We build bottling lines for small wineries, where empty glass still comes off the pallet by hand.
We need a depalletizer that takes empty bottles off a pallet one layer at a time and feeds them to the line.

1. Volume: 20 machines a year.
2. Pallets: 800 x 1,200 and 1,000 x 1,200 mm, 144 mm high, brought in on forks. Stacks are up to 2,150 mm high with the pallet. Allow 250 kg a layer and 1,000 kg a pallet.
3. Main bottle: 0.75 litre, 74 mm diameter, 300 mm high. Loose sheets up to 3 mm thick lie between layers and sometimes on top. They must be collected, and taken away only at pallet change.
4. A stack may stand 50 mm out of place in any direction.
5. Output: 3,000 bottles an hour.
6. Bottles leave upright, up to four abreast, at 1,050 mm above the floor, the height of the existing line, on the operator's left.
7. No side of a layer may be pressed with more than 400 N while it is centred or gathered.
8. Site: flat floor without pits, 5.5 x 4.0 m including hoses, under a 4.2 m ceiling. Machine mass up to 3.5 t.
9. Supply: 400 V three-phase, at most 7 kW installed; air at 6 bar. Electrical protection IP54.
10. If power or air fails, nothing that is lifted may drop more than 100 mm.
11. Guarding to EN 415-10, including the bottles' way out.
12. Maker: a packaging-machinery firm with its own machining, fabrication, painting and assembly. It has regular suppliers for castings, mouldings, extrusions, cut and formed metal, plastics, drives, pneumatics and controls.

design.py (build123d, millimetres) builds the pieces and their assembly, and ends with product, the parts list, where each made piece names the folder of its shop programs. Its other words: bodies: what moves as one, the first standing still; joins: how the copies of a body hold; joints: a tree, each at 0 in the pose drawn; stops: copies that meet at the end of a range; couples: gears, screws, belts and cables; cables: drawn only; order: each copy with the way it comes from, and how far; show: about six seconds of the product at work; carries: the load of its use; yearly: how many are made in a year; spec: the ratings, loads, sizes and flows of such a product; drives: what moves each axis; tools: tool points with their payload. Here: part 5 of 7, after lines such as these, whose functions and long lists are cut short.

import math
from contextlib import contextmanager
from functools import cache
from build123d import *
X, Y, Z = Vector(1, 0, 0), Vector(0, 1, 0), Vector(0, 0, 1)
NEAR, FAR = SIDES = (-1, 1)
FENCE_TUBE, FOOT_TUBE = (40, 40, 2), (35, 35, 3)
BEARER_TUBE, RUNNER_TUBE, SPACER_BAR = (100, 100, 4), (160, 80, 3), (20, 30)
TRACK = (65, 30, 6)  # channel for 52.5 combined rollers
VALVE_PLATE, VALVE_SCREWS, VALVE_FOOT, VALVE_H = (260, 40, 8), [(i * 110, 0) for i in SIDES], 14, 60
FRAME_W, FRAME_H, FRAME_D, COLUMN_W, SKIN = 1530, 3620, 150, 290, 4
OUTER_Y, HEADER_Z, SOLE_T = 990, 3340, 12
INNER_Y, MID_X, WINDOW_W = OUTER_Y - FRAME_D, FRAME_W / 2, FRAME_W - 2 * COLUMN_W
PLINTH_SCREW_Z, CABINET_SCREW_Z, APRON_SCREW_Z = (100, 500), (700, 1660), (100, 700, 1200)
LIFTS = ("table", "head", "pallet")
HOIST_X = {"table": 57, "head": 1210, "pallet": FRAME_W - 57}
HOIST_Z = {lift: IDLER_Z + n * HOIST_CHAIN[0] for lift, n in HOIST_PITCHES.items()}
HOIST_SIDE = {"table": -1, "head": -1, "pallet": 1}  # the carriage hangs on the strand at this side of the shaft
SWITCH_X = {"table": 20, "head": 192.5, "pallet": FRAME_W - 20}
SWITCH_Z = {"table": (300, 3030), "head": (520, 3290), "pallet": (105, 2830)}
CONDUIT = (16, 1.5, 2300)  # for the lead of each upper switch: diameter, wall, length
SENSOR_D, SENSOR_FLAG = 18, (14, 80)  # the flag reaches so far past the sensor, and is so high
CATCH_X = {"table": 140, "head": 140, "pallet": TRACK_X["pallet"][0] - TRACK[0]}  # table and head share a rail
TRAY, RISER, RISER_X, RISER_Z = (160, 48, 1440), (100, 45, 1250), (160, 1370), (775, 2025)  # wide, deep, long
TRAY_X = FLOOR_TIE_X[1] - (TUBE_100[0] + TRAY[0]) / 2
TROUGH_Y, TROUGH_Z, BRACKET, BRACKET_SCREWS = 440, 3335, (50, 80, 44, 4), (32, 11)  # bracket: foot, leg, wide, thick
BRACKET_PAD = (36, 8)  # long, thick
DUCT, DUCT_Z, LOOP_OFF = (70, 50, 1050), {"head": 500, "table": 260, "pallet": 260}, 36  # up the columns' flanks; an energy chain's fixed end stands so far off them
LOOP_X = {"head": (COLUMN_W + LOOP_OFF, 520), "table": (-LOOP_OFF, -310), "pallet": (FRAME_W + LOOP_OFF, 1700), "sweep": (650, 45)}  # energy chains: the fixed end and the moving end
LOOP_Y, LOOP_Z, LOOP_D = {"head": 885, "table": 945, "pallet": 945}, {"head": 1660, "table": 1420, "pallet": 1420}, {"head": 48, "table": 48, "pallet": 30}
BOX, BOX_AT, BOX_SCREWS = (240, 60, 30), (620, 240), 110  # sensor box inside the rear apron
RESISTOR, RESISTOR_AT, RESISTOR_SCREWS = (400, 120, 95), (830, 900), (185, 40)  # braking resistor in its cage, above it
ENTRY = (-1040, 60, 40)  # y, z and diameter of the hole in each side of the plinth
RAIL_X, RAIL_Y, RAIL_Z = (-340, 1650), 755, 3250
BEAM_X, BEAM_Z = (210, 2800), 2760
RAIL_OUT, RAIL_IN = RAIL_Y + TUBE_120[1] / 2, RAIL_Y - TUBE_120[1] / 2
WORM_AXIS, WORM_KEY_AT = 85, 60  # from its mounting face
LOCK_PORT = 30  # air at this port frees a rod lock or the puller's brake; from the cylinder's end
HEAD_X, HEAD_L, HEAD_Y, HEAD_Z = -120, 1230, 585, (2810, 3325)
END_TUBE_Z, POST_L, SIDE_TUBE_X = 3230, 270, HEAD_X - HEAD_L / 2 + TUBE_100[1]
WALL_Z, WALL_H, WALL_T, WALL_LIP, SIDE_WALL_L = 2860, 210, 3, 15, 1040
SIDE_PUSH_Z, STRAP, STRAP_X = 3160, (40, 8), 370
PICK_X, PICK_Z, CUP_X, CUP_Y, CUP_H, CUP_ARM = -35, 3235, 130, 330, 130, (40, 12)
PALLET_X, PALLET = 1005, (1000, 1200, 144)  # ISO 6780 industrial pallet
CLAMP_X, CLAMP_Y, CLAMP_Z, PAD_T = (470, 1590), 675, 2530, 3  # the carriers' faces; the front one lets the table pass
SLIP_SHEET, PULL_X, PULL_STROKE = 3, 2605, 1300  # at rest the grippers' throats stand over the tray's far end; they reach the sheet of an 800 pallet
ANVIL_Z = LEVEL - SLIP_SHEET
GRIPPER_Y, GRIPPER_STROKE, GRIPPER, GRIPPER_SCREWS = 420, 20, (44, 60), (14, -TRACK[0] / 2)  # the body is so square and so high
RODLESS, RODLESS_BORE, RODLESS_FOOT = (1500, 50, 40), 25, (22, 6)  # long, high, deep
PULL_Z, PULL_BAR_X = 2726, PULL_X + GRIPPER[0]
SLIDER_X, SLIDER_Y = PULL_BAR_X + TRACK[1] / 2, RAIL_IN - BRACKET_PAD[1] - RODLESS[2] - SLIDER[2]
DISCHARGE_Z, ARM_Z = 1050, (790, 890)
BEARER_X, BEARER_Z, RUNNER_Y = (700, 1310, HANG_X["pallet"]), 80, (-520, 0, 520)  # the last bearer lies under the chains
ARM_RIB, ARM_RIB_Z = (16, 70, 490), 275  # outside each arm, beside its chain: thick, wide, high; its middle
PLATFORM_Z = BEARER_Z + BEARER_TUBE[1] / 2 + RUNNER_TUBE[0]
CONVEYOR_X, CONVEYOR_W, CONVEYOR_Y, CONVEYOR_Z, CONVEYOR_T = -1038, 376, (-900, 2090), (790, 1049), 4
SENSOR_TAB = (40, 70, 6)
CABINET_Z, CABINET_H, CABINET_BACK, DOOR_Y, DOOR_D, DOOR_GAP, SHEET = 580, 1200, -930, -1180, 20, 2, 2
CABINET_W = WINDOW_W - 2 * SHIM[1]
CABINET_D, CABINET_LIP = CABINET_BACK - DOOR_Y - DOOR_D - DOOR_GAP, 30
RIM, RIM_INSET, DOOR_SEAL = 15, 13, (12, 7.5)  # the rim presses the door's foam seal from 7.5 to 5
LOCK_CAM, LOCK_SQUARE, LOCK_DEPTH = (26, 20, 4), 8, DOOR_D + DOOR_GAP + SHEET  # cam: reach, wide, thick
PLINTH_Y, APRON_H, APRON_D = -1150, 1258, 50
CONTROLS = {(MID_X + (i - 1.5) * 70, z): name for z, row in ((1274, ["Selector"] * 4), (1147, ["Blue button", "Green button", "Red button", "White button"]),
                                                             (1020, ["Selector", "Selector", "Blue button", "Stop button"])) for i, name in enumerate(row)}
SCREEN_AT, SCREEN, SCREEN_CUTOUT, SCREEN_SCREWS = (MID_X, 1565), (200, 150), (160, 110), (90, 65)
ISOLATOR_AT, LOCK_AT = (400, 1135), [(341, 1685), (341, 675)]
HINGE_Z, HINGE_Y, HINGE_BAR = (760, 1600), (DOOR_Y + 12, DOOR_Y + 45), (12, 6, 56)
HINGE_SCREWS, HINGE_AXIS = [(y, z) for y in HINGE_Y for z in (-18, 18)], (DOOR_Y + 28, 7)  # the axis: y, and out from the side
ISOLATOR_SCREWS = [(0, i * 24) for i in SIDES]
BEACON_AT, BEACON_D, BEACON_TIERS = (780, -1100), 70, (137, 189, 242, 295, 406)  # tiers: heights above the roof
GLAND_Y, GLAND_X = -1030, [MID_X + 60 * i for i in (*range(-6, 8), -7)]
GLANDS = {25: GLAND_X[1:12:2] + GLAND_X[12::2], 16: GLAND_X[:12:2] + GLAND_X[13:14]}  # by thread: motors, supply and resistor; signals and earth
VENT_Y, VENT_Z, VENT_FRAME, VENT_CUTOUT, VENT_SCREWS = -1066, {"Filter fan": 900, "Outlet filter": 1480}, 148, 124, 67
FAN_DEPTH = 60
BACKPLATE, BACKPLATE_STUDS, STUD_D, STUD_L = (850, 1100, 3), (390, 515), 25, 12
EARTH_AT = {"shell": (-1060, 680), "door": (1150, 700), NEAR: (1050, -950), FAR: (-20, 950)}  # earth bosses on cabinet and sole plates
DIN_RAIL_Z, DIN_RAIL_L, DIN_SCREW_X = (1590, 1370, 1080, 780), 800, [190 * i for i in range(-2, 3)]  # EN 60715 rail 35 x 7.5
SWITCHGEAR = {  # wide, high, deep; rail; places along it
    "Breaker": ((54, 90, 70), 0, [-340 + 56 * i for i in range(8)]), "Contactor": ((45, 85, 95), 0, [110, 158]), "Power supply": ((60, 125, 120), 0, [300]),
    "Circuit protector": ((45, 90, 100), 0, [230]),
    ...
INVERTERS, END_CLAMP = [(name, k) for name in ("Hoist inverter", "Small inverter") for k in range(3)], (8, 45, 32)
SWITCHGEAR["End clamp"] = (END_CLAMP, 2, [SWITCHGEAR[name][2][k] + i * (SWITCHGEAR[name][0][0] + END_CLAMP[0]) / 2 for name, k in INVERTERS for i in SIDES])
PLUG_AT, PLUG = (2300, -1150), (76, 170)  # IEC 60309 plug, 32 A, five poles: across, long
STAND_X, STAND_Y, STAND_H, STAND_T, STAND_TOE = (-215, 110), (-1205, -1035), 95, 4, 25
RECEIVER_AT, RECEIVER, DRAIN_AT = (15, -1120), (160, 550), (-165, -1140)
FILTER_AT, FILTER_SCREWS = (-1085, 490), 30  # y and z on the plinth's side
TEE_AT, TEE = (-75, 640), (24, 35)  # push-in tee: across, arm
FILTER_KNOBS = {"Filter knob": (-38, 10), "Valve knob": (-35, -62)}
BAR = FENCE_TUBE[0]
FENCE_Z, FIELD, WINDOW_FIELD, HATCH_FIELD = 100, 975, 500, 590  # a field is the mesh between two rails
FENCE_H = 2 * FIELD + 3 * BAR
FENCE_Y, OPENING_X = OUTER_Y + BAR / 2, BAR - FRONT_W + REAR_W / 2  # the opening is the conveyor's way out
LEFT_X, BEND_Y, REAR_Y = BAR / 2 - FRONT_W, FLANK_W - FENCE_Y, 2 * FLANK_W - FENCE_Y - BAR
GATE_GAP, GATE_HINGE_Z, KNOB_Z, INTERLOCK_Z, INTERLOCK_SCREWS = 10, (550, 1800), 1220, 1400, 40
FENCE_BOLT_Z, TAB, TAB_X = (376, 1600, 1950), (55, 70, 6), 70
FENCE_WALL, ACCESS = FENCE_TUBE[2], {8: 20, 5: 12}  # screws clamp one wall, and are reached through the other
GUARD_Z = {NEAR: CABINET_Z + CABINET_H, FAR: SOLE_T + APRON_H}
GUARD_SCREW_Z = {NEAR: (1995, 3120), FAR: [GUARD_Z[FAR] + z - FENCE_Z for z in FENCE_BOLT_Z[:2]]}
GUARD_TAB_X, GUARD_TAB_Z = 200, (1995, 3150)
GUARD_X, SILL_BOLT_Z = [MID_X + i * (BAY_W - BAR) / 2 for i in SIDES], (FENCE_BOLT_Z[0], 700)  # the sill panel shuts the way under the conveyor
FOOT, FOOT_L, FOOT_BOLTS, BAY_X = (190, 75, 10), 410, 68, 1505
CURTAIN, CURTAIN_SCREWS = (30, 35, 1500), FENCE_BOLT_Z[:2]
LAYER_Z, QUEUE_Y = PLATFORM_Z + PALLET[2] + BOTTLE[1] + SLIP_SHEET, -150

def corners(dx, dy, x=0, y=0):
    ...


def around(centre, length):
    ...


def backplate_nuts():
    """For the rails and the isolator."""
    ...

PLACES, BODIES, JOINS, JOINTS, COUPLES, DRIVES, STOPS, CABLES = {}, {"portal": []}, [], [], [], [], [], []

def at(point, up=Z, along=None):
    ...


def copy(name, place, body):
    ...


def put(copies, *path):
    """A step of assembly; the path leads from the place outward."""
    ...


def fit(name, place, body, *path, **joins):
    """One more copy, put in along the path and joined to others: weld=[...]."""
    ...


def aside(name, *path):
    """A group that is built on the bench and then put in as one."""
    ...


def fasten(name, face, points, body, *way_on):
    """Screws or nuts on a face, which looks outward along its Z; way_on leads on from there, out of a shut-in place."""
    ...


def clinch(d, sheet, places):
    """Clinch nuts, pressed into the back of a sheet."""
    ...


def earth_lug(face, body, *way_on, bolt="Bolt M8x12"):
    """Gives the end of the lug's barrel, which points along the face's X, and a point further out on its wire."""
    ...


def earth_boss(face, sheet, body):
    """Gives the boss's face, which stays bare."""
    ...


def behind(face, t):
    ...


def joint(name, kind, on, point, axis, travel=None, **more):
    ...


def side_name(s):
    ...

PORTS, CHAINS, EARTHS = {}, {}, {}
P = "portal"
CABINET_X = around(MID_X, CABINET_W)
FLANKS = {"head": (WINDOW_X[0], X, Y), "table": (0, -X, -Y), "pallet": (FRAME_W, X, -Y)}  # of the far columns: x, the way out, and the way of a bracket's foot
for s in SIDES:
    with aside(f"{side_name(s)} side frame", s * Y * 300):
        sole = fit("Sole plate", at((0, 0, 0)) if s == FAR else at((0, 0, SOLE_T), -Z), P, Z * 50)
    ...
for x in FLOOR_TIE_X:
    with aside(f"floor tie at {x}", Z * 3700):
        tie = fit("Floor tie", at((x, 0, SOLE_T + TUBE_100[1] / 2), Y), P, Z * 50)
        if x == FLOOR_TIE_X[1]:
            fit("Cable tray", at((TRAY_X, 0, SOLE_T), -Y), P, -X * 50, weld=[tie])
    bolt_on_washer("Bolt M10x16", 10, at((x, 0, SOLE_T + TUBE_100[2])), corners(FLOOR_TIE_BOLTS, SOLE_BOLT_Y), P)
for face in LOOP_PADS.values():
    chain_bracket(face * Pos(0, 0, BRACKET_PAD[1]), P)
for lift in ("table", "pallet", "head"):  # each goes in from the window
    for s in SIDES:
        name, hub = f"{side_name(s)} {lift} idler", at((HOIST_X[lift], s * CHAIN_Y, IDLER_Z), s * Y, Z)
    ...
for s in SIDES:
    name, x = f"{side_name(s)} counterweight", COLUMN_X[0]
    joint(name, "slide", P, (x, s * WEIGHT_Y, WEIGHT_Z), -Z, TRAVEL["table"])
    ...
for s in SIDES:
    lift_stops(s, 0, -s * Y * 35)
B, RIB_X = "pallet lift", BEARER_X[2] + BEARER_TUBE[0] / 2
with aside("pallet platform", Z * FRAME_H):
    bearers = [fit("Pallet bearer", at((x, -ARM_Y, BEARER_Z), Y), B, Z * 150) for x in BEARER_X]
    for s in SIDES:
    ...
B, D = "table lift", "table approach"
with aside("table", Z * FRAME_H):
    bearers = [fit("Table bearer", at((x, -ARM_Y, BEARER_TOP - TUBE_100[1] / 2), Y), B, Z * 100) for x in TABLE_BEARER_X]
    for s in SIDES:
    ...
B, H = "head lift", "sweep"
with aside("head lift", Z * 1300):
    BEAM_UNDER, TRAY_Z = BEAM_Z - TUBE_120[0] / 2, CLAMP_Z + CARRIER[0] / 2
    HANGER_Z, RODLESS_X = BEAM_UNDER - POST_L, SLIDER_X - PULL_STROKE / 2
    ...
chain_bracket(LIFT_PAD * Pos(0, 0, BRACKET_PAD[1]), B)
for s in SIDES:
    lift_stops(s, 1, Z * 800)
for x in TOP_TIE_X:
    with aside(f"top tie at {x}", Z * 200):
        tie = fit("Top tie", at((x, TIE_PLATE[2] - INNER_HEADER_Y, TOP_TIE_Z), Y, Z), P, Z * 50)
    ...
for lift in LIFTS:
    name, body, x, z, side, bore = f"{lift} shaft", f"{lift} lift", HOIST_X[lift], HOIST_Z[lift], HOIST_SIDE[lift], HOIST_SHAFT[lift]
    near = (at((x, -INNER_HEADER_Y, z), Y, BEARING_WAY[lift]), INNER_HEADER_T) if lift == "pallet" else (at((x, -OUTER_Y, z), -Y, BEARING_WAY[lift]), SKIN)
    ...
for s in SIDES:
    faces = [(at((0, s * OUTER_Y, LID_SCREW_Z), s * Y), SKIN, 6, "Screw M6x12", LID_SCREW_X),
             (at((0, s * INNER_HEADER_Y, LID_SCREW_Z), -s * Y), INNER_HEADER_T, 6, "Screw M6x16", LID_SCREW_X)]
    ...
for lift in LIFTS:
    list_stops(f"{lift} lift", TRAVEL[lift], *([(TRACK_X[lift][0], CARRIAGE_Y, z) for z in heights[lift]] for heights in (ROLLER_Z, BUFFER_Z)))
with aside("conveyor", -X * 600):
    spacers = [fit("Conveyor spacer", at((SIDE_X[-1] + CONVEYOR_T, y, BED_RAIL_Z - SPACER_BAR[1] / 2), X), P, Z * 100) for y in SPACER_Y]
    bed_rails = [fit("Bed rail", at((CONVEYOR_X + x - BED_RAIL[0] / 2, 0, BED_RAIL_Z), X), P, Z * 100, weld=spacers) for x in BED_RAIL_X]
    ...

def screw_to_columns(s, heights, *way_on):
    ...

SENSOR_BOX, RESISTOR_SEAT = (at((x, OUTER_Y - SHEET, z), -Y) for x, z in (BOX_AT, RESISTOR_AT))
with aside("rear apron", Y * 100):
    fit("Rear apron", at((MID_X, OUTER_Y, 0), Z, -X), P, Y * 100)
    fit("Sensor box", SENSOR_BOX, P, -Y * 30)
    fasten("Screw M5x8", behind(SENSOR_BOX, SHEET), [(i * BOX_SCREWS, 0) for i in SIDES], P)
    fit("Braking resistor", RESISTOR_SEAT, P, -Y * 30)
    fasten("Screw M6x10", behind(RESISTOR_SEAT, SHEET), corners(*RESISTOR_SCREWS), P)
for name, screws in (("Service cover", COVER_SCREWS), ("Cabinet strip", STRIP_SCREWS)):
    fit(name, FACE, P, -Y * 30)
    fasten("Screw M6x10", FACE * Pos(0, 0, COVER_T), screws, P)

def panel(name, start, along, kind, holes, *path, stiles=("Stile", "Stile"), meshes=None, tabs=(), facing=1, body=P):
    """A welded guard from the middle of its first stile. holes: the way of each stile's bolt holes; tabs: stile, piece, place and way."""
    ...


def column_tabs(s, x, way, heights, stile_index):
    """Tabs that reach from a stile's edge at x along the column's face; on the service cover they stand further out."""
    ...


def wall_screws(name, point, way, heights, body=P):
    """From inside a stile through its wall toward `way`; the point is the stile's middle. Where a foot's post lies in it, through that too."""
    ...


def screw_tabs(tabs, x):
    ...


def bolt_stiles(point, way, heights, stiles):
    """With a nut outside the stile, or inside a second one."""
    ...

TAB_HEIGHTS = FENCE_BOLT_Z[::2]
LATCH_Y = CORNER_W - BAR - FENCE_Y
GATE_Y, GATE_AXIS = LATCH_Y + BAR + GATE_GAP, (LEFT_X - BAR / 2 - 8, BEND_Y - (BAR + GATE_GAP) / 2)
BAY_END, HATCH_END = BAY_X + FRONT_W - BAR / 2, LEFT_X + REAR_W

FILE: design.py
FEET = [((LEFT_X, -FENCE_Y), X), ((LEFT_X, BEND_Y), X), ((LEFT_X, REAR_Y), X), ((HATCH_END + BAR, REAR_Y), -X), ((BAR / 2, REAR_Y), -X), ((LEFT_X, LATCH_Y), X),
        *(((BAY_END, s * FENCE_Y), -s * Y) for s in SIDES)]  # each with the way of its bolt
for k, (point, way) in enumerate(FEET, 1):
    with aside(f"fence foot {k}", Z * 100):
        drawn = Vector(point) + way * ((BAR - FOOT_TUBE[0]) / 2 - FENCE_WALL)  # the bolt draws the post against the stile's wall
        plate = fit("Foot plate", at(drawn, Z, way), P, Z * 50)
        fit("Foot post", at(drawn + Z * FOOT[2], Z, way), P, Z * 50, weld=[plate])
DROP = Z * 400
tabs = column_tabs(NEAR, BAR, X, TAB_HEIGHTS, 1)
panel("front panel", (LEFT_X + BAR, -FENCE_Y, FENCE_Z), X, "Front", (-X, -X), -Y * 200, tabs=tabs, facing=-1)
screw_tabs(tabs, TAB_X)
panel("corner panel", (LEFT_X, -FENCE_Y, FENCE_Z), Y, "Corner", (X, X), DROP, stiles=("Stile", "Latch stile"))
panel("flank panel", (LEFT_X, BEND_Y, FENCE_Z), Y, "Flank", (X, X), DROP, stiles=("Stile", "Opening stile"), tabs=[(0, "Hinge pin", at((*GATE_AXIS, z)), -X) for z in GATE_HINGE_Z])
panel("gate", (LEFT_X, GATE_Y, FENCE_Z), Y, "Bay", (-X, -X), Z * 45, -Y * 6, -X * 100, stiles=("Latch stile", "Stile"), body="gate",
      tabs=[(1, "Hinge socket", at((*GATE_AXIS, z)), -X) for z in GATE_HINGE_Z])
joint("gate", "hinge", P, (*GATE_AXIS, GATE_HINGE_Z[0]), -Z, (0, 178), holds_by="hand", lifts_off=True)  # shut, the interlock's magnet holds it
fit("Gate knob", at((LEFT_X - BAR / 2, GATE_Y, KNOB_Z), -X), "gate", -X * 30)
wall_screws("Bolt M8x12", (LEFT_X, GATE_Y), -X, [KNOB_Z], "gate")
INTERLOCK = at((LEFT_X + BAR / 2, LATCH_Y, INTERLOCK_Z), X)
fit("Interlock", INTERLOCK, P, X * 30)
wall_screws("Screw M5x12", (LEFT_X, LATCH_Y), X, around(INTERLOCK_Z, INTERLOCK_SCREWS))
tabs = column_tabs(FAR, BAR, X, TAB_HEIGHTS, 0)
panel("return panel", (BAR / 2, FENCE_Y, FENCE_Z), Y, "Rear", (Y, -X), DROP, tabs=tabs, facing=-1)
screw_tabs(tabs, TAB_X)
panel("rear panel", (HATCH_END + BAR, REAR_Y, FENCE_Z), X, "Rear", (-X, X), DROP, stiles=("Opening stile", "Stile"))
panel("sill panel", (LEFT_X + BAR, REAR_Y, FENCE_Z), X, "Rear", (-X, X), Y * 100, stiles=["Sill stile"] * 2, meshes=["Hatch mesh"])
panel("hatch panel", (LEFT_X + BAR, REAR_Y, FENCE_Z + FENCE_H - HATCH_FIELD - 2 * BAR), X, "Rear", (-X, X), Y * 100, stiles=["Hatch stile"] * 2, meshes=["Hatch mesh"])
for k in (0, 2, 3, 4):
    bolt_stiles(*FEET[k], SILL_BOLT_Z + FENCE_BOLT_Z[1:] if k in (2, 3) else TAB_HEIGHTS, 2)
for k in (1, 5):
    bolt_stiles(*FEET[k], FENCE_BOLT_Z[:1], 1)
for s in SIDES:
    tabs = column_tabs(s, BAY_X, -X, TAB_HEIGHTS, 0)
    panel(f"{side_name(s)} bay panel", (BAY_X + BAR / 2, s * FENCE_Y, FENCE_Z), X, "Front", (-X, -s * Y), DROP, tabs=tabs, facing=s)
    screw_tabs(tabs, FRAME_W - TAB_X)
    fit("Light curtain", at((BAY_END, s * OUTER_Y, 0), Z, -s * Y), P, -s * Y * 30)
    wall_screws("Bolt M8x16", (BAY_END, s * FENCE_Y), -s * Y, CURTAIN_SCREWS)
tabs = column_tabs(NEAR, GUARD_X[0] - BAR / 2, -X, GUARD_TAB_Z, 0)
panel("window guard", (GUARD_X[0], -FENCE_Y, GUARD_Z[NEAR]), X, "Bay", (-X, Y), -Y * 200, stiles=["Window stile"] * 2, meshes=["Window mesh", "Bay mesh"], tabs=tabs, facing=-1)
screw_tabs(tabs, GUARD_TAB_X)
panel("rear guard", (GUARD_X[0], FENCE_Y, GUARD_Z[FAR]), X, "Bay", (-Y, -Y), Y * 5, -Z * 500, Y * 100)
for s, xs in ((NEAR, GUARD_X[1:]), (FAR, GUARD_X)):
    for x in xs:
        wall_screws("Bolt M8x12", (x, s * FENCE_Y), -s * Y, GUARD_SCREW_Z[s])

# ---------------------------------------------------------------- cabinet and air set
fit("Plinth", at((MID_X, PLINTH_Y, 0)), P, -Y * 250)
screw_to_columns(NEAR, PLINTH_SCREW_Z, Z * 700, -Y * 400)
for i, x in zip(SIDES, CABINET_X):
    fit("Grommet", at((x, *ENTRY[:2]), i * X), P, i * X * 20)
CABINET_TOP, CABINET_MID = CABINET_Z + CABINET_H, CABINET_Z + CABINET_H / 2
BACK = at((MID_X, CABINET_BACK - SHEET, CABINET_MID), -Y)


def hinge_bars(y, sheet, way, body):
    for z in HINGE_Z:
        fit("Hinge bar", at((CABINET_X[1] - SHEET - HINGE_BAR[1] / 2, y, z), Z, Y), body, -X * 50, way * 100, weld=[sheet])


with aside("cabinet", -Y * 300):
    shell = fit("Cabinet shell", at((MID_X, CABINET_BACK, 0), Z, -X), P, Z * 50)
    hinge_bars(HINGE_Y[1], shell, -Y, P)
    for point in corners(*BACKPLATE_STUDS):
        fit("Backplate boss", BACK * Pos(*point), P, -Y * 250, weld=[shell])
    boss = earth_boss(at((CABINET_X[1] - SHEET, *EARTH_AT["shell"]), -X, Z), shell, P)
    ends = [fit("Cabinet floor", at((0, 0, CABINET_Z)), P, -Z * 30, weld=[shell]), fit("Cabinet roof", at((0, 0, CABINET_TOP - SHEET)), P, Z * 30, weld=[shell])]
    LIP_Y, RIM_IN = CABINET_BACK - CABINET_D, RIM_INSET + RIM / 2
    for i, end in zip(SIDES, ends):
        lip = fit("Cabinet lip", at((MID_X, LIP_Y + SHEET, CABINET_MID + i * (CABINET_H - CABINET_LIP - SHEET) / 2), -Y), P, -Y * 30, weld=[end])
        fit("Level rim", at((CABINET_X[0] + RIM_INSET + RIM, LIP_Y - RIM / 2, CABINET_MID + i * (CABINET_H / 2 - RIM_IN)), X), P, -Y * 30, weld=[lip])
    for i, x in zip(SIDES, CABINET_X):
        fit("Upright rim", at((x - i * RIM_IN, LIP_Y - RIM / 2, CABINET_Z + RIM_INSET)), P, -Y * 30, weld=[shell])
screw_to_columns(NEAR, CABINET_SCREW_Z)
EARTHS["shell"] = earth_lug(boss, P, -X * 60, -Y * 300)
for d, xs in GLANDS.items():
    put([copy(f"Cable gland M{d}", at((x, GLAND_Y, CABINET_Z), -Z), P) for x in xs], -Z * 20)
    fasten(f"Gland nut M{d}", at((0, GLAND_Y, CABINET_Z + SHEET)), [(x, 0) for x in xs], P, Z * 60, -Y * 250)
put([copy(name, at((*BEACON_AT, CABINET_TOP + z)), P) for name, z in zip(("Beacon foot", "Green tier", "Red tier", "White tier"), (0, *BEACON_TIERS[1:]))], Z * 30)
fasten("Ring nut M22", at((*BEACON_AT, CABINET_TOP - SHEET), -Z), [(0, 0)], P, -Z * 60, -Y * 250)
PLATE = BACK * Pos(0, 0, STUD_L + BACKPLATE[2])
with aside("backplate", -Y * 250):
    clinch(5, fit("Backplate", BACK * Pos(0, 0, STUD_L), P, -Y * 30), [behind(PLATE * Pos(*point), BACKPLATE[2]) for point in backplate_nuts()])
fasten("Bolt M8x12", PLATE, corners(*BACKPLATE_STUDS), P)
for name, z in VENT_Z.items():
    vent = at((CABINET_X[1], VENT_Y, z), X)
    fit(name, vent, P, X * (FAN_DEPTH + 20))
    put([copy("Screw M4x8", behind(vent, SHEET) * Pos(*point), P) for point in corners(VENT_SCREWS, VENT_SCREWS)], -X * 100, -Y * 300)
rails = [fit("DIN rail", PLATE * Pos(0, z - CABINET_MID), P, -Y * 250) for z in DIN_RAIL_Z]
fasten("Screw M5x8", PLATE * Pos(0, 0, 1), [(x, z - CABINET_MID) for z in DIN_RAIL_Z for x in DIN_SCREW_X], P)
for name, (_, row, xs) in reversed(SWITCHGEAR.items()):
    for x in xs:
        seat = PLATE * Pos(x, DIN_RAIL_Z[row] - CABINET_MID)
        if name == "End clamp":  # slid on from the rail's end
            fit(name, seat, P, X * (DIN_RAIL_L / 2 + 10 - x), -Y * 250, clamp=[rails[row]])
        else:
            fit(name, seat, P, -Y * 250, snap=[rails[row]])
ISOLATOR = PLATE * Pos(ISOLATOR_AT[0] - MID_X, ISOLATOR_AT[1] - CABINET_MID)
fit("Isolator", ISOLATOR, P, -Y * 250)
fasten("Screw M5x12", ISOLATOR * Pos(0, 0, 5), ISOLATOR_SCREWS, P)
DOOR, B, LOCKS = at((0, DOOR_Y, 0), -Y), "door", ("upper lock", "lower lock")
with aside(B, X * 9, -Y * 200):
    door = fit("Cabinet door", at((MID_X, DOOR_Y, CABINET_MID), Y), B, Z * 50)
    hinge_bars(HINGE_Y[0], door, Y, B)
    EARTHS[B] = earth_lug(earth_boss(at((EARTH_AT[B][0], DOOR_Y + SHEET, EARTH_AT[B][1]), Y, Z), door, B), B)
    fit("Door seal", at((MID_X, DOOR_Y + SHEET, CABINET_MID), Y), B, Y * 30, glue=[door])
    for point, name in [*CONTROLS.items(), (ISOLATOR_AT, "Isolator handle")]:
        plate = {"Stop button": ["Stop plate"], "Isolator handle": ["Isolator plate"]}.get(name, [])
        put([copy(part, DOOR * Pos(*point), B) for part in [name, *plate]], -Y * 30)
        fit("Ring nut M22" if name == "Isolator handle" else "Contact block", behind(DOOR * Pos(*point), SHEET), B, Y * 30)
    for name, point in zip(LOCKS, LOCK_AT):
        face, cam = DOOR * Pos(*point), DOOR * Pos(*point, -LOCK_DEPTH)
        pair = [copy("Door lock", face, B), copy("Lock spindle", face, name)]
        put(pair, -Y * 40)
        fit("Ring nut M22", behind(face, SHEET), B, Y * 40)
        fit("Lock cam", cam, name, Y * 20)
        fasten("Screw M6x10", behind(cam, LOCK_CAM[2]), [(0, 0)], name)
        joint(name, "hinge", B, face.position, Y, (0, 90), holds_by=pair)
    screen = [copy("Touch panel", DOOR * Pos(*SCREEN_AT), B), copy("Screen", DOOR * Pos(*SCREEN_AT, 8), B)]
    put(screen, -Y * 60)
    JOINS.append([*screen, "glue"])
    fasten("Screw M4x8", behind(DOOR * Pos(*SCREEN_AT), SHEET), corners(*SCREEN_SCREWS), B)
for z in HINGE_Z:
    face = at((CABINET_X[1], 0, z), X)
    put([copy("Door hinge", face, P), copy("Hinge leaf", face, B)], X * 30)
    for body, screws in ((B, HINGE_SCREWS[:2]), (P, HINGE_SCREWS[2:])):
        fasten("Screw M5x12", face * Pos(0, 0, 4), screws, body)
joint(B, "hinge", P, (CABINET_X[1] + HINGE_AXIS[1], HINGE_AXIS[0], HINGE_Z[0]), Z, (0, 180), holds_by="hand", after=dict.fromkeys(LOCKS, 90))
fit("Mains plug", at((*PLUG_AT, PLUG[0] / 2), X), P, Z * 100)

FILTER = at((CABINET_X[0], *FILTER_AT))
put([copy("Air filter", FILTER, P), *(copy(name, FILTER * Pos(*point, 30), P) for name, point in FILTER_KNOBS.items())], -X * 30)
fasten("Screw M6x10", at((CABINET_X[0] + SHEET, *FILTER_AT), X), [(i * FILTER_SCREWS, 0) for i in SIDES], P)
REGULATOR = at((RECEIVER_AT[0] - 52, RECEIVER_AT[1], STAND_H + RECEIVER[1]))
with aside("air set", -Y * 200):
    stand = fit("Air stand", at((sum(STAND_X) / 2, sum(STAND_Y) / 2, STAND_H), -Z), P, Z * 50)
    for x in STAND_X:
        fit("Stand foot", at((x - STAND_TOE, sum(STAND_Y) / 2, 0), Z, Y), P, -Z * 30, weld=[stand])
    for name, point in (("Receiver", RECEIVER_AT), ("Drain valve", DRAIN_AT)):
        fit(name, at((*point, STAND_H)), P, Z * 30)
        fasten("Nut M12", at((*point, STAND_H - STAND_T), -Z), [(0, 0)], P)
    put([copy("Regulator", REGULATOR, P), copy("Regulator knob", REGULATOR * Pos(0, 0, 80), P), copy("Gauge", REGULATOR * Pos(0, -32, 55) * Rot(90, 0, 0), P)], Z * 30)
AIR_TEE = at((*TEE_AT, TEE[0] / 2))
fit("Air tee", AIR_TEE, P, Z * 100)

# ---------------------------------------------------------------- the goods
B = "pallet lift"
fit("Pallet", at((PALLET_X, 0, PLATFORM_Z)), B, Z * 60, X * 1200, rests=[f"Pallet runner-{k + 1}" for k in range(len(RUNNER_Y))])
fit("Bottle layer", at((PALLET_X, 0, PLATFORM_Z + PALLET[2])), "lower layer", X * 1200)
fit("Slip sheet", at((PALLET_X, 0, LAYER_Z - SLIP_SHEET)), "slip sheet", X * 1200)
fit("Bottle layer", at((PALLET_X, 0, LAYER_Z)), "top layer", X * 1200)
fit("Bottle queue", at((CONVEYOR_X, QUEUE_Y, DISCHARGE_Z)), "bottle queue", Z * 1200)
LAYER_RUN, QUEUE_RUN, SHEET_RUN = 1700, 1450, PULL_X - PALLET_X - PALLET[0] / 2
joint("lower layer", "slide", B, (PALLET_X, 0, PLATFORM_Z + PALLET[2]), X, (0, 2400), loose=True)  # the head sinks to its lowest only as the pallet empties
joint("top layer", "slide", "lower layer", (PALLET_X, 0, LAYER_Z), X, (-LAYER_RUN, 2000), loose=True, after={B: DISCHARGE_Z - LAYER_Z, "bottle queue": QUEUE_RUN})
joint("slip sheet", "slide", "lower layer", (PALLET_X, 0, LAYER_Z), X, (0, 2000), loose=True)
joint("bottle queue", "slide", P, (CONVEYOR_X, QUEUE_Y, DISCHARGE_Z), Y, (0, QUEUE_RUN), loose=True)


# ================================================================ cables and hoses
MOTOR_CABLE, BUS_CABLE, LEAD, LOOM = (14, "#5a3428 plastic"), (8, "#6a3d9a plastic"), (5, "black plastic"), (8, "#2438a0 plastic")
SUPPLY, EARTH = (17, "black rubber"), (6, "#8fb420 plastic")
ENERGY_CHAIN = (48, "black plastic")
WHITE_HOSE, BLUE_HOSE, THIN_HOSE, TUBING = (14, "#e8e0d0 plastic"), (14, "#1c4a7c plastic"), (8, "#2a62a8 plastic"), (6, "#2a62a8 plastic")


def route(kind, *legs):
    """Each leg is a body and the corners at which the cable is tied to it; from one leg to the next it hangs free."""
    d, finish = kind
    through = []
    for body, *points in legs:
        points = [Vector(p) for p in points]
        runs = [b - a for a, b in zip(points, points[1:])]
        stations = [(points[0], runs[0])]
        for p, a, b in zip(points[1:], runs, runs[1:]):
            r = min(3.5 * d, 0.49 * a.length, 0.49 * b.length)
            stations += [(p - a.normalized() * r, a), (p + b.normalized() * r, b)]
        through += [[body, [round(v, 1) for v in p], [round(v, 3) for v in way.normalized()]] for p, way in [*stations, (points[-1], runs[-1])]]
    CABLES.append({"d": d, "finish": finish, "through": through})


def on(place, *point):
    return (place * Pos(*point)).position


def terminal(name, k, edge, y=-975):
    """The top (1) or bottom (-1) of a device in the cabinet."""
    (_, high, _), row, xs = SWITCHGEAR[name]
    return Vector(MID_X + xs[k], y, DIN_RAIL_Z[row] + edge * high / 2)


def worm_box(face):
    return on(face, 275, 186, WORM_AXIS), on(face, 165, 186, WORM_AXIS)


FLOOR_Z, OUTSIDE_Y, VALVE_TOP = SOLE_T + 9, OUTER_Y + 130, VALVE_PLATE[2] + VALVE_H


def down_gland(k):
    """Every second gland lies under an inverter; the others lead to the terminals."""
    x = GLAND_X[k]
    start = [terminal(*INVERTERS[k // 2], -1, GLAND_Y)] if k % 2 else [(x, -975, DIN_RAIL_Z[3] - 28), (x, -975, 700), (x, GLAND_Y, 640)]
    return [*start, (x, GLAND_Y, 420)]


def across(k, lane, y):
    """From gland k down the plinth and along the tray, as far as y."""
    x = TRAY_X + lane
    return [*down_gland(k), (x, GLAND_Y, 160), (x, GLAND_Y, FLOOR_Z), (x, y, FLOOR_Z)]


def into_plinth(k, i, lift=0):
    """From gland k out through the hole in side i of the plinth."""
    return [*down_gland(k), (GLAND_X[k], ENTRY[0], ENTRY[1] + lift), (MID_X + i * (CABINET_W / 2 + 60), ENTRY[0], ENTRY[1] + lift)]


def door_loop(kind, x, start, *rest):
    """Up inside the hinge side, and over to the door in a slack bow."""
    last = Vector(start[-1])
    route(kind, (P, *start, (x, last.Y, last.Z), (x, -1060, 1310), (x, -1060, 1600)), ("door", (x, -1140, 1400), *rest))


# power: the supply lands on the isolator; then contactors, breakers, inverters
feed, load = (on(ISOLATOR, 0, i * 18, 43) for i in SIDES)
to_switch = [feed, (feed.X, feed.Y, 940), (feed.X, -1130, 840), (feed.X, -1130, 700), (GLAND_X[12], -1130, 700), (GLAND_X[12], GLAND_Y, 700)]
route(SUPPLY, (P, *to_switch, *into_plinth(12, 1, -8)[3:], (1700, PLUG_AT[1], 9), (PLUG_AT[0] - 250, PLUG_AT[1], 9), (PLUG_AT[0] - 120, PLUG_AT[1], PLUG[0] / 2), (*PLUG_AT, PLUG[0] / 2)))
route(LOOM, (P, load, load + Z * 62, (370, -1000, 1290), (370, -1000, 1720), terminal("Contactor", 0, 1) + Z * 88, terminal("Contactor", 0, 1)))
for (name, k), (other, j), edge in [(("Contactor", 0), ("Contactor", 1), -1), (("Contactor", 1), ("Breaker", 3), 1), (("Breaker", 6), ("Power supply", 0), -1),
                                    (("Power supply", 0), ("Circuit protector", 0), 1),
                                    (("PLC", 0), ("IO module", 0), -1), (("IO module", 1), ("Safety relay", 0), 1), (("IO module", 1), ("Brake relay", 0), -1)]:
    a, b = terminal(name, k, edge), terminal(other, j, edge)
    z = edge * (max(edge * a.Z, edge * b.Z) + 58)
    route(LOOM, (P, a, (a.X, a.Y, z), (b.X, b.Y, z), b))
bridges = [((name, k), (name, k + 1)) for name, count in (("Breaker", 6), ("Brake relay", 6), ("IO module", 2), ("Terminal block", 3)) for k in range(count - 1)]
for first, second in [*bridges, (("Contactor", 0), ("Breaker", 6)), (("Contactor", 1), ("Breaker", 7))]:
    a, b = terminal(*first, 1, -960), terminal(*second, 1, -980)
    route(LEAD, (P, a, (a.X, a.Y, b.Z + 40), b + Z * 40, b))
for (name, k), x, j in ((("Circuit protector", 0), 1165, 2), (("Safety relay", 0), MID_X, 1)):  # 24 V and the safety channels, down to the terminals
    a, b = terminal(name, k, -1), terminal("Terminal block", j, 1) + X * 30
    route(LEAD, (P, a, a - Z * 55, (x, a.Y, a.Z - 80), (x, a.Y, 900), b + Z * 55, b))
for k, inverter in enumerate(INVERTERS):
    a, b = terminal("Breaker", k, -1, -995), terminal(*inverter, 1, -1020)
    route(LEAD, (P, a, a - Z * 45, (a.X, -1085, 1470), (b.X, -1085, 1260), b + Z * 45, b))
for (name, k), (other, j) in [(("Circuit protector", 0), ("PLC", 0)), (("Contactor", 1), ("Safety relay", 0)), (("Breaker", 7), ("Brake relay", 3))]:
    a, b = terminal(name, k, -1, -960), terminal(other, j, 1, -960)
    route(LEAD, (P, a, (a.X, a.Y, b.Z + 45), b + Z * 45, b))

for kind, y, edge, source, first, chained in ((BUS_CABLE, -962, 1, "PLC", 0, 6), (LEAD, -988, 1, "Safety relay", 3, 6), (LOOM, -965, -1, None, 0, 3)):  # fieldbus, safe torque off, DC link
    ends = [terminal(*inverter, edge, y) for inverter in INVERTERS[:chained]]
    for a, b in zip(ends, ends[1:]):
        z = edge * (max(edge * a.Z, edge * b.Z) + 58)
        route(kind, (P, a + X * 14, (a.X + 14, y, z), (b.X - 14, y, z), b - X * 14))
    if source:
        a, b = terminal(source, 0, -1, y), ends[first]
        route(kind, (P, a, a - Z * 50, (b.X, y, b.Z + 75), b))
for kind, dx, a, dz in ((LOOM, -3, terminal(*INVERTERS[0], -1, -1000), 0), (LEAD, 5, terminal("Terminal block", 0, -1, -985) - X * 90, 20)):  # braking resistor and its thermostat
    x, b = GLAND_X[14] + dx, on(RESISTOR_SEAT, -RESISTOR[0] / 2, dz - 20, 25)
    route(kind, (P, a, a - Z * 58, (x, GLAND_Y, a.Z - 80), (x, GLAND_Y, 100), (TRAY_X - 68, GLAND_Y + 60, FLOOR_Z + 16), (TRAY_X - 68, 880, FLOOR_Z + 16), (TRAY_X - 68, 880, 480),
                 (b.X - 60, b.Y, 620), b - X * 60, b))

# control: terminals, door and stack light
a, b = terminal("PLC", 0, -1, -990), terminal("Terminal block", 0, 1)
route(LOOM, (P, a, a - Z * 60, (355, -975, 1260), (355, -975, 870), b + Z * 62, b))
a, SCREEN_PLUG = terminal("IO module", 0, -1, -990), Vector(SCREEN_AT[0] + SCREEN_CUTOUT[0] / 2 - 1, DOOR_Y + 25, SCREEN_AT[1])
for x, z in zip((1180, 1170, 1160), sorted({z for _, z in CONTROLS})):
    door_loop(LOOM, x, [a, a - Z * 95], (x, -1140, z), (x - 100, DOOR_Y + 50, z), (min(CONTROLS)[0], DOOR_Y + 50, z))
door_loop(LOOM, 1150, [a, a - Z * 95], (1150, -1140, 1340), (1000, SCREEN_PLUG.Y, 1340), (1000, SCREEN_PLUG.Y, SCREEN_PLUG.Z), SCREEN_PLUG)
BLOCK_Y, BLOCK_TOP = DOOR_Y + 24, 21
for ((x0, z), _), ((x1, _), name) in zip(CONTROLS.items(), list(CONTROLS.items())[1:]):
    if name == "Stop button":
        a = terminal("Safety relay", 0, -1, -1010)
        door_loop(LEAD, 1188, [a, a - Z * 90], (1188, -1140, z + 70), (x1, BLOCK_Y, z + 70), (x1, BLOCK_Y, z + BLOCK_TOP))
    elif x1 > x0:
        route(LEAD, ("door", *((x, BLOCK_Y, z + dz) for x, dz in ((x0 + 6, BLOCK_TOP), (x0 + 6, 60), (x1 - 6, 60), (x1 - 6, BLOCK_TOP)))))
a, b = terminal("Brake relay", 5, -1, -990), terminal("Terminal block", 1, 1)
route(LOOM, (P, a, a - Z * 70, (MID_X + 120, b.Y, 1200), (MID_X + 120, b.Y, 900), b + Z * 62, b))
b = Vector(CABINET_X[1] - FAN_DEPTH, VENT_Y + 52, VENT_Z["Filter fan"] - 52)
a = terminal("Circuit protector", 0, -1, b.Y)
route(LEAD, (P, a, a - Z * 55, (b.X - 40, b.Y, a.Z - 80), b - X * 40, b))
b = terminal("IO module", 0, 1)
route(LEAD, (P, (*BEACON_AT, CABINET_TOP - 14), (*BEACON_AT, 1700), (b.X, -1100, 1700), (b.X, -1100, b.Z + 60), b + Z * 60, b))

# earth: from the supply's core to the bar, and from there to cabinet, door and portal; from the portal to the conveyor
under, over = (terminal("Earth bar", 0, edge, -970) for edge in SIDES)
route(EARTH, (P, (GLAND_X[12], GLAND_Y, CABINET_Z + 10), (GLAND_X[12], GLAND_Y, 680), under - Z * 45, under))
route(EARTH, (P, under + X * 20, under + X * 20 - Z * 45, (1170, -1010, 714), *EARTHS["shell"][::-1]))
door_loop(EARTH, 1196, [over + X * 40, over + X * 40 + Z * 440], (1196, -1140, 900), *EARTHS["door"][::-1])
route(EARTH, (P, under + X * 40, under + X * 40 - Z * 45, (GLAND_X[13], GLAND_Y, 650), (GLAND_X[13], GLAND_Y, 150), *EARTHS[NEAR][::-1]))
lug = EARTHS["conveyor"][0]
route(EARTH, (P, *EARTHS[FAR], (EARTHS[FAR][0].X, lug.Y - 200, FLOOR_Z), (lug.X, lug.Y - 200, FLOOR_Z), (lug.X, lug.Y - 60, FLOOR_Z), (lug.X, lug.Y, 120), lug))

# hoist motors, up the risers; conveyor motor
for k, lift, lane, riser in ((1, "table", -54, RISER_X[0]), (3, "head", 10, RISER_X[1] - 20), (5, "pallet", 26, RISER_X[1] + 20)):
    box, y = Vector(HOIST_X[lift], OUTER_Y + 245, HOIST_Z[lift] - 329), OUTSIDE_Y + 16 * (k < 5)
    route(MOTOR_CABLE, (P, *across(k, lane, y), (riser, y, FLOOR_Z), (riser, OUTER_Y + 12, FLOOR_Z), (riser, OUTER_Y + 12, 2780), (box.X, box.Y, 2860), box))
lid = worm_box(CONVEYOR_MOTOR)
route(MOTOR_CABLE, (P, *across(11, -6, OUTSIDE_Y + 50), (lid[0].X, OUTSIDE_Y + 50, FLOOR_Z), (lid[0].X, lid[0].Y, FLOOR_Z), *lid))

# energy chains, and what runs in them
HEAD_LOOP_Y, SWEEP_LOOP_Z = LOOP_Y["head"], TROUGH_Z + 28
TEE_IN, TEE_OUT, TEE_UP, TEE_SIDE = (on(AIR_TEE, *(way * TEE[1])) for way in (-Y, Y, Z, -X))
port = on(REGULATOR, -40, 0, 55)
LOW_LINE = [port, port - X * 40, (port.X - 50, -1140, 500), (-300, -1160, 290), (-360, -1100, FLOOR_Z), (-360, -900, FLOOR_Z), (-100, -650, FLOOR_Z), (-100, 560, FLOOR_Z), Vector(-100, 560, 170)]


def head_loop(kind, dy, start, *rest):
    (fixed, moving), y = LOOP_X["head"], HEAD_LOOP_Y + dy
    bend = [(x, y, BEAM_Z + z) for x, z in ((fixed, 30), (fixed, 230), (moving, 230))]
    route(kind, (P, *start, (fixed, y, LOOP_Z["head"])), ("head lift", *bend, *rest))


def side_loop(lift, kind, dy, start, *rest, deck=()):
    """The energy chain of table or pallet platform, beside its column."""
    (fixed, moving), top = LOOP_X[lift], {"table": ARM_Z[1], "pallet": ARM_RIB_Z + 50}[lift]
    route(kind, (P, *start, (fixed, LOOP_Y[lift] + dy, LOOP_Z[lift])), (f"{lift} lift", (moving, HEAD_LOOP_Y + dy, top), *rest), *deck)


def into_duct(lift, dy):
    """From the floor beside the sole plate up into the duct."""
    x, y, out = LOOP_X[lift][0], LOOP_Y[lift] + dy, FLANKS[lift][1].X
    return [(x + out * 70, y, FLOOR_Z), (x + out * 70, y, 110), (x, y, DUCT_Z[lift] - 50)]


def sweep_loop(kind, dz, start, *rest):
    (fixed, moving), z = LOOP_X["sweep"], SWEEP_LOOP_Z + dz
    route(kind, ("head lift", *start, (fixed, TROUGH_Y - 55, z)), ("sweep", (moving, TROUGH_Y + 55, z), *rest))


(x0, x1), y = LOOP_X["head"], HEAD_LOOP_Y
head_loop(ENERGY_CHAIN, 0, [(x0, y, LOOP_Z["head"] - 60)], (x1, y, BEAM_Z - 20))


def up_to_rail(dy, x):
    """From the moving end of the head lift's energy chain, under the lower beam and up outside the rail."""
    return [(x1, y + dy, BEAM_Z - 130), (x, RAIL_OUT + 12, BEAM_Z - 130), (x, RAIL_OUT + 12, RAIL_Z + 180)]


head_loop(MOTOR_CABLE, -12, [*across(7, -22, y - 12), (x0, y - 12, FLOOR_Z)], *up_to_rail(-12, 420), (RAIL_TIE_X[0], RAIL_Y, RAIL_Z + 190), (RAIL_TIE_X[0], -RAIL_Y, RAIL_Z + 190),
          on(SWEEP_MOTOR, 218, 66, WORM_AXIS), on(SWEEP_MOTOR, 218, 186, WORM_AXIS), worm_box(SWEEP_MOTOR)[1])
head_loop(BUS_CABLE, 0, [*across(6, 40, y), (x0, y, FLOOR_Z)], *up_to_rail(0, 615), on(LIFT_VALVES, -85, 0, 120), on(LIFT_VALVES, -85, 0, VALVE_TOP))
for kind, dy, x, start in ((WHITE_HOSE, 12, 640, [TEE_UP, TEE_UP + Z * 100]), (THIN_HOSE, -1, 665, LOW_LINE)):
    head_loop(kind, dy, [*start, (x0, start[-1].Y, start[-1].Z), (x0, y + dy, start[-1].Z)], *up_to_rail(dy, x), (x, RAIL_Y - 15, RAIL_Z + 230), (x, RAIL_Y - 15, LIFT_VALVES.position.Z + VALVE_TOP))

(x0, x1), y = LOOP_X["table"], LOOP_Y["table"]
side_loop("table", ENERGY_CHAIN, 0, [(x0, y, LOOP_Z["table"] - 60)], (x1, HEAD_LOOP_Y, ARM_Z[0]))
lid = worm_box(TABLE_MOTOR)
side_loop("table", MOTOR_CABLE, 12, [*across(9, -38, OUTSIDE_Y + 32), (x0 - 70, OUTSIDE_Y + 32, FLOOR_Z), *into_duct("table", 12)], (x1, HEAD_LOOP_Y + 12, 720), (x1 - 110, 865, 720), (x1 - 110, 865, 1200),
          deck=[("table approach", *lid)])
for kind, dy, start, dx in ((BUS_CABLE, 0, [*across(4, 50, OUTSIDE_Y + 65), (x0 - 85, OUTSIDE_Y + 65, FLOOR_Z)], 15), (WHITE_HOSE, -12, [TEE_OUT, TEE_OUT + Y * 100], -15)):
    port = on(TABLE_VALVES, 95, dx, 45)
    side_loop("table", kind, dy, [*start, *into_duct("table", dy)], (x1, HEAD_LOOP_Y + dy, 740), (x1 - 150, 600 - dx, 740), (-750, 600 - dx, 740), (-750, 600 - dx, port.Z), (port.X, 490, port.Z), port)

(x0, x1), y = LOOP_X["pallet"], LOOP_Y["pallet"]
side_loop("pallet", (LOOP_D["pallet"], ENERGY_CHAIN[1]), 0, [(x0, y, LOOP_Z["pallet"] - 60)], (x1, HEAD_LOOP_Y, ARM_RIB_Z - 20))
socket, ports = on(SENSOR_BOX, 80, -15, BOX[2] + 10), [PORTS[f"{side_name(s)} pallet catch"][0].position for s in SIDES]
air = [TEE_SIDE, TEE_SIDE - X * 70, (TEE_SIDE.X - 70, OUTSIDE_Y + 95, TEE_SIDE.Z), (x0 + 70, OUTSIDE_Y + 95, TEE_SIDE.Z)]
reeds = [socket, socket - Y * 45, (TRAY_X + 60, 905, FLOOR_Z), (TRAY_X + 60, OUTSIDE_Y + 108, FLOOR_Z), (x0 + 70, OUTSIDE_Y + 108, FLOOR_Z)]
y, z = CLAMP_Y + 15, BEARER_Z + BEARER_TUBE[1] / 2 + 8  # they cross the last bearer inside the head lift's hanger, which comes down to it

for kind, dy, start, shift in ((THIN_HOSE, -5, air, Vector()), (LEAD, 5, reeds, Vector(-14, 0, 16))):  # to the far catch, and on to the near one
    near, far = (port + shift for port in ports)
    side_loop("pallet", kind, dy, [*start, *into_duct("pallet", dy)], (x1, HEAD_LOOP_Y + dy, z), (x1, y + dy, z), (far.X + 70, y + dy, z), far + X * 70, far)
    route(kind, ("pallet lift", far + X * 45, (far.X + 45, far.Y - 60, far.Z), near + X * 45 + Y * 60, near + X * 45, near))

(x0, x1), y = LOOP_X["sweep"], TROUGH_Y - 55
sweep_loop((30, ENERGY_CHAIN[1]), 0, [(x0 - 40, y, SWEEP_LOOP_Z)], (x1 - 20, y + 110, SWEEP_LOOP_Z))
for kind, dz, x in ((BUS_CABLE, -9, 690), (THIN_HOSE, 0, 715), (THIN_HOSE, 9, 740)):
    port, z = on(HEAD_VALVES, 95, 0, 46 + 1.5 * dz), SWEEP_LOOP_Z + dz
    start = [(x, RAIL_Y - 15, LIFT_VALVES.position.Z + VALVE_TOP), (x, RAIL_Y - 15, 3450 + dz), (x - 260, y, 3450 + dz), (x - 260, y, z)]
    sweep_loop(kind, dz, start, (x1 - 35, y + 110, z), (x1 - 35, y + 130, z + 40), (x1 - 35, 610 + dz, z + 40), (x1 - 35, 610 + dz, 3335), (port.X, 610 + dz, 3335), (port.X, 480, port.Z), port)

# sensors
for k, (lift, end) in enumerate((lift, end) for lift in LIFTS for end in (0, 1)):  # the switches' leads stay outside the columns; the upper ones come down the conduits
    x, y, (low, high), run_z = SWITCH_X[lift], INNER_Y - CONDUIT[0] / 2, SWITCH_Z[lift], SOLE_T + 3 if lift == "pallet" else 66 + 5 * end
    socket, foot, front = on(SENSOR_BOX, 40 * (k // 2) - 80, 30 * end - 15, BOX[2] + 10), (x, y, run_z + 40), INNER_Y - TRACK[1] - 14
    past = x + 14 * HOIST_SIDE[lift]
    down = [(x, y, high - SENSOR_D / 2), (x, y, low + 70), (past, y - 6, low + 30), (past, y - 6, low - 30), (x, y, low - 70)] if end else [(x, y, low - SENSOR_D / 2)]
    if lift == "pallet" and end:  # the two lie side by side on the sole plate, under the arm's foot
        down, foot, front = down[:3], (past, y - 6, foot[2]), front - 6
    window = [(1200, front, run_z), (1120, y, run_z), (980, y, run_z), (900, y, 70)] if x > MID_X else [(370, front, run_z), (440, y, run_z)]
    route(LEAD, (P, *down, foot, (foot[0], front, run_z), *window, (socket.X, y, 110), (socket.X, y, socket.Z), socket))
socket, eye = on(SENSOR_BOX, 40, -15, BOX[2] + 10), on(FULL_EYE, 0, SENSOR_TAB[1] - 20, -27)
route(LEAD, (P, eye, eye - X * 40, (eye.X - 40, eye.Y, FLOOR_Z), (eye.X - 40, OUTSIDE_Y + 80, FLOOR_Z), (TRAY_X + 66, OUTSIDE_Y + 80, FLOOR_Z), (TRAY_X + 66, 905, FLOOR_Z), socket - Y * 45, socket))
socket = on(SENSOR_BOX, 80, 15, BOX[2] + 10)
route(BUS_CABLE, (P, *across(8, 58, 860), (TRAY_X + 58, 860, socket.Z + 30), socket - Y * 75, socket))
eye = on(STACK_EYE, 0, SENSOR_TAB[1] - 20, SENSOR_TAB[2] - SKIN)
route(LEAD, ("head lift", eye, (eye.X, RAIL_OUT + 10, eye.Z), (eye.X, RAIL_OUT + 10, RAIL_Z + 100), (900, RAIL_Y, RAIL_Z + 100), on(LIFT_VALVES, 95, 0, 40)))
for i, tab in zip(SIDES, SWEEP_EYES):
    eye, port = on(tab, 0, SENSOR_TAB[1] - 20, SENSOR_TAB[2] - SKIN), on(LIFT_VALVES, i * 95, 18, 25)
    route(LEAD, ("head lift", eye, (eye.X, port.Y, eye.Z), port + X * i * 60, port))
eye, port = on(TABLE_EYE, 0, 0, 27), on(TABLE_VALVES, 60, 28, 40)
route(LEAD, ("table approach", eye, eye + Y * 25, eye + Y * 25 - Z * 150), ("table lift", (-760, eye.Y + 25, 760), (-760, port.Y, 760), (-760, port.Y, port.Z), port))
route(LEAD, (P, *into_plinth(10, 1, 10), (1580, ENTRY[0], 70), (1660, -OUTER_Y + 18, 70), (BAY_END - 60, -OUTER_Y + 18, 70), (BAY_END, -OUTER_Y + 18, 150), (BAY_END, -OUTER_Y + 18, 250)))
route(LEAD, (P, *across(10, 73, OUTSIDE_Y - 20), (1700, OUTSIDE_Y - 20, FLOOR_Z), (1800, OUTER_Y - 18, 70), (BAY_END - 60, OUTER_Y - 18, 70), (BAY_END, OUTER_Y - 18, 150), (BAY_END, OUTER_Y - 18, 250)))
lock_lead = on(INTERLOCK, 0, -45, 19)
route(LEAD, (P, *into_plinth(0, -1, -8), (150, -1012, 50), (-300, -1012, 50), (-380, -OUTER_Y + 10, 70), (lock_lead.X, -OUTER_Y + 10, 70), (lock_lead.X, lock_lead.Y, 70), lock_lead))
coil = Vector(DRAIN_AT[0], DRAIN_AT[1] + 22, STAND_H + 200)
route(LEAD, (P, *into_plinth(2, -1, 8), (150, -1018, 62), (-250, -1018, 62), (-250, coil.Y + 45, 62), (-250, coil.Y + 45, coil.Z), coil + Y * 45, coil))

# air set: shop air, shut-off valve and filter-regulator, dump valve, and from there both the machine and the receiver, whose regulator gives the low pressure
inlet, outlet = Vector(*DRAIN_AT, STAND_H + 92) - X * 75, on(FILTER, -35, -115, 0)
front, back = inlet + X * 75 - Y * 30, on(FILTER, -70, 20, 15)
route(BLUE_HOSE, (P, (-420, OUTSIDE_Y - 50, 9), (-420, -1150, 9), (-400, -1230, 110), (-330, -1210, 290), (-130, -1240, 450), (90, -1240, 570), back - X * 95, back))
route(WHITE_HOSE, (P, outlet, outlet - Y * 100, (230, -1300, 330), (60, -1270, 300), (-100, -1170, 470), (-150, -1110, 660), (-150, -930, 705), (-220, -860, 640), (-220, -860, 60),
                   (-330, -940, 45), (-385, -1100, 45), inlet - X * 140, inlet))
route(BLUE_HOSE, (P, front, front - Y * 110, (-290, -1290, 70), (-335, -1210, FLOOR_Z), (-335, -900, FLOOR_Z), (TEE_IN.X, -640, TEE_IN.Z), TEE_IN))
route(THIN_HOSE, (P, inlet + X * 125 + Y * 18, (RECEIVER_AT[0] - RECEIVER[0] / 2, RECEIVER_AT[1], inlet.Z)))


def tubing(name, body, *way, ports=(0, 1)):
    """Both tubes of a cylinder, side by side to the valve terminal; port -1 is its lock or brake."""
    *way, end = map(Vector, way)
    last = (end - way[-1]).normalized()
    for j in ports:
        port, apart = PORTS[name][j], Vector(j, j, abs(j)) * 7
        route(TUBING, (body, port.position, on(port, 0, 0, 45), *(p + apart for p in way), end + apart - last * apart.dot(last)))


def head_valve(k, edge):
    port = on(HEAD_VALVES, 24 * k - 86, 28 * edge, 40)
    return (port.X, port.Y, port.Z + 55 * edge), port


def lift_valve(k, y, z):
    x = LIFT_VALVES.position.X + 24 * k - 86
    return (x, y, z), (x, RAIL_OUT + 45, z), (x, RAIL_OUT + 45, RAIL_Z + 100), (x, RAIL_OUT - 2, RAIL_Z + 100)


OVER_Z, UNDER_Z, RING_Y, RING_Z = END_TUBE_Z + 75, SIDE_PUSH_Z - 14, 712, CLAMP_Z + 60
tubing("front wall", "sweep", (-720, -140, WALL_Z), (-720, -140, UNDER_Z - 16), (535, -140, UNDER_Z - 16), *head_valve(0, -1))
tubing("sheet picker", "sweep", (60, -150, OVER_Z + 14), (520, -150, OVER_Z + 14), *head_valve(1, 1))
for k, ports in ((2, (0, 1)), (5, [-1])):
    tubing("rear wall", "sweep", (580, 140, WALL_Z), (580, 140, UNDER_Z - 50), *head_valve(k, -1), ports=ports)
for k, s in enumerate(SIDES, 3):
    tubing(f"{side_name(s)} wall", "sweep", (HEAD_X + s * 86, s * 440, SIDE_PUSH_Z), (HEAD_X + s * 86, s * 440, UNDER_Z - 36), (535, s * 440, UNDER_Z - 36), *head_valve(k, -1))
    cups = [Vector(PICK_X + i * CUP_X, s * CUP_Y, ARM_TOP - CUP_ARM[1] - 18) for i in SIDES]
    route(TUBING, ("sweep", *head_valve(k + 3, -1)[::-1], (535, s * CUP_Y - 40, UNDER_Z), (400, s * CUP_Y, UNDER_Z), (330, s * CUP_Y, UNDER_Z)), ("sheet picker", cups[1] + X * 60, cups[1] + X * 12))
    route(TUBING, ("sheet picker", cups[1] - X * 12, cups[0] + X * 12))
tubing("front clamp", "head lift", (400, -140, CLAMP_Z), (400, -140, RING_Z), (400, RING_Y, RING_Z), *lift_valve(2, RING_Y, RING_Z))
tubing("near head catch", "head lift", (380, -RING_Y - 4, 3040), (380, -RING_Y - 4, RING_Z), (380, RING_Y - 14, RING_Z), *lift_valve(3, RING_Y - 14, RING_Z), ports=[0])
tubing("far head catch", "head lift", *lift_valve(3, 745, 3040), ports=[0])
tubing("far clamp", "head lift", (820, RAIL_Y + 20, CLAMP_Z), *lift_valve(4, RAIL_Y + 20, CLAMP_Z))
tubing("near clamp", "head lift", (1100, -RAIL_Y, CLAMP_Z), (1100, -RAIL_Y, RING_Z), (1020, -RING_Y, RING_Z), (365, -RING_Y, RING_Z), (365, RING_Y, RING_Z), *lift_valve(5, RING_Y, RING_Z))
for k, ports in ((6, (0, 1)), (1, [-1])):  # they stay behind the carrier as far as the stack is wide; one valve frees its lock and the puller's brakes
    way = [(1680, 140, CLAMP_Z), (1680, 200, CLAMP_Z - 36), (1680, RING_Y, CLAMP_Z - 36), (1650, RING_Y, CLAMP_Z - 70)]
    tubing("rear clamp", "head lift", *way, *lift_valve(k, RING_Y, CLAMP_Z - 70), ports=ports)
for s in SIDES:
    y, z = s * (RAIL_IN - BRACKET_PAD[1] - RODLESS[2] / 2), PULL_Z - RODLESS[1] / 2
    PORTS[f"{side_name(s)} puller"] = [at((x, y, z), -Z) for x in (*around(RODLESS_X, RODLESS[0] - 40), RODLESS_X + RODLESS[0] / 2 - LOCK_PORT)]
    way = [(1200, y, z - 18), (560, y, z - 18), (500, y, RING_Z), (415, y, RING_Z), (415, RING_Y - 28, RING_Z)] if s == NEAR else [(1200, y, z - 18)]
    for k, ports in ((0, (0, 1)), (1, [-1])):
        tubing(f"{side_name(s)} puller", "head lift", *way, *lift_valve(k, *way[-1][1:]), ports=ports)
    port = on(TABLE_VALVES, 24 * s, 28, 40)
    tubing(f"{side_name(s)} table catch", "table lift", (CATCH_X["table"], s * 749, 770), (-730, s * 749, 770), (-730, port.Y, 770), (-730, port.Y, port.Z), port, ports=[0])
y, low, high = SLIDER_Y + 10, TRAY_Z + 12, PULL_Z - 50  # the grippers' tube comes through a small energy chain, which lies in the tray
route((20, ENERGY_CHAIN[1]), ("head lift", (RODLESS_X + 40, y, low), (RODLESS_X, y, low)), ("sheet puller", (SLIDER_X - 60, y, high), (SLIDER_X + 40, y, high)))
near, far = (Vector(PULL_X + GRIPPER[0] / 2, s * GRIPPER_Y, ANVIL_Z - GRIPPER[1]) for s in SIDES)
route(TUBING, ("head lift", *lift_valve(7, RING_Y - 12, low + 12)[::-1], (RODLESS_X + 110, RING_Y - 12, low + 12), (RODLESS_X + 110, y, low), (RODLESS_X, y, low)),
      ("sheet puller", (SLIDER_X - 60, y, high), (SLIDER_X + 85, y, high), (SLIDER_X + 85, far.Y, far.Z - 25), far - Z * 25, far))
route(TUBING, ("sheet puller", far - Y * 12, far - Y * 12 - Z * 25, near - Z * 25, near))
tubing("table approach", "table lift", on(TABLE_VALVES, -160, 0, 48), on(TABLE_VALVES, -96, 0, 48))
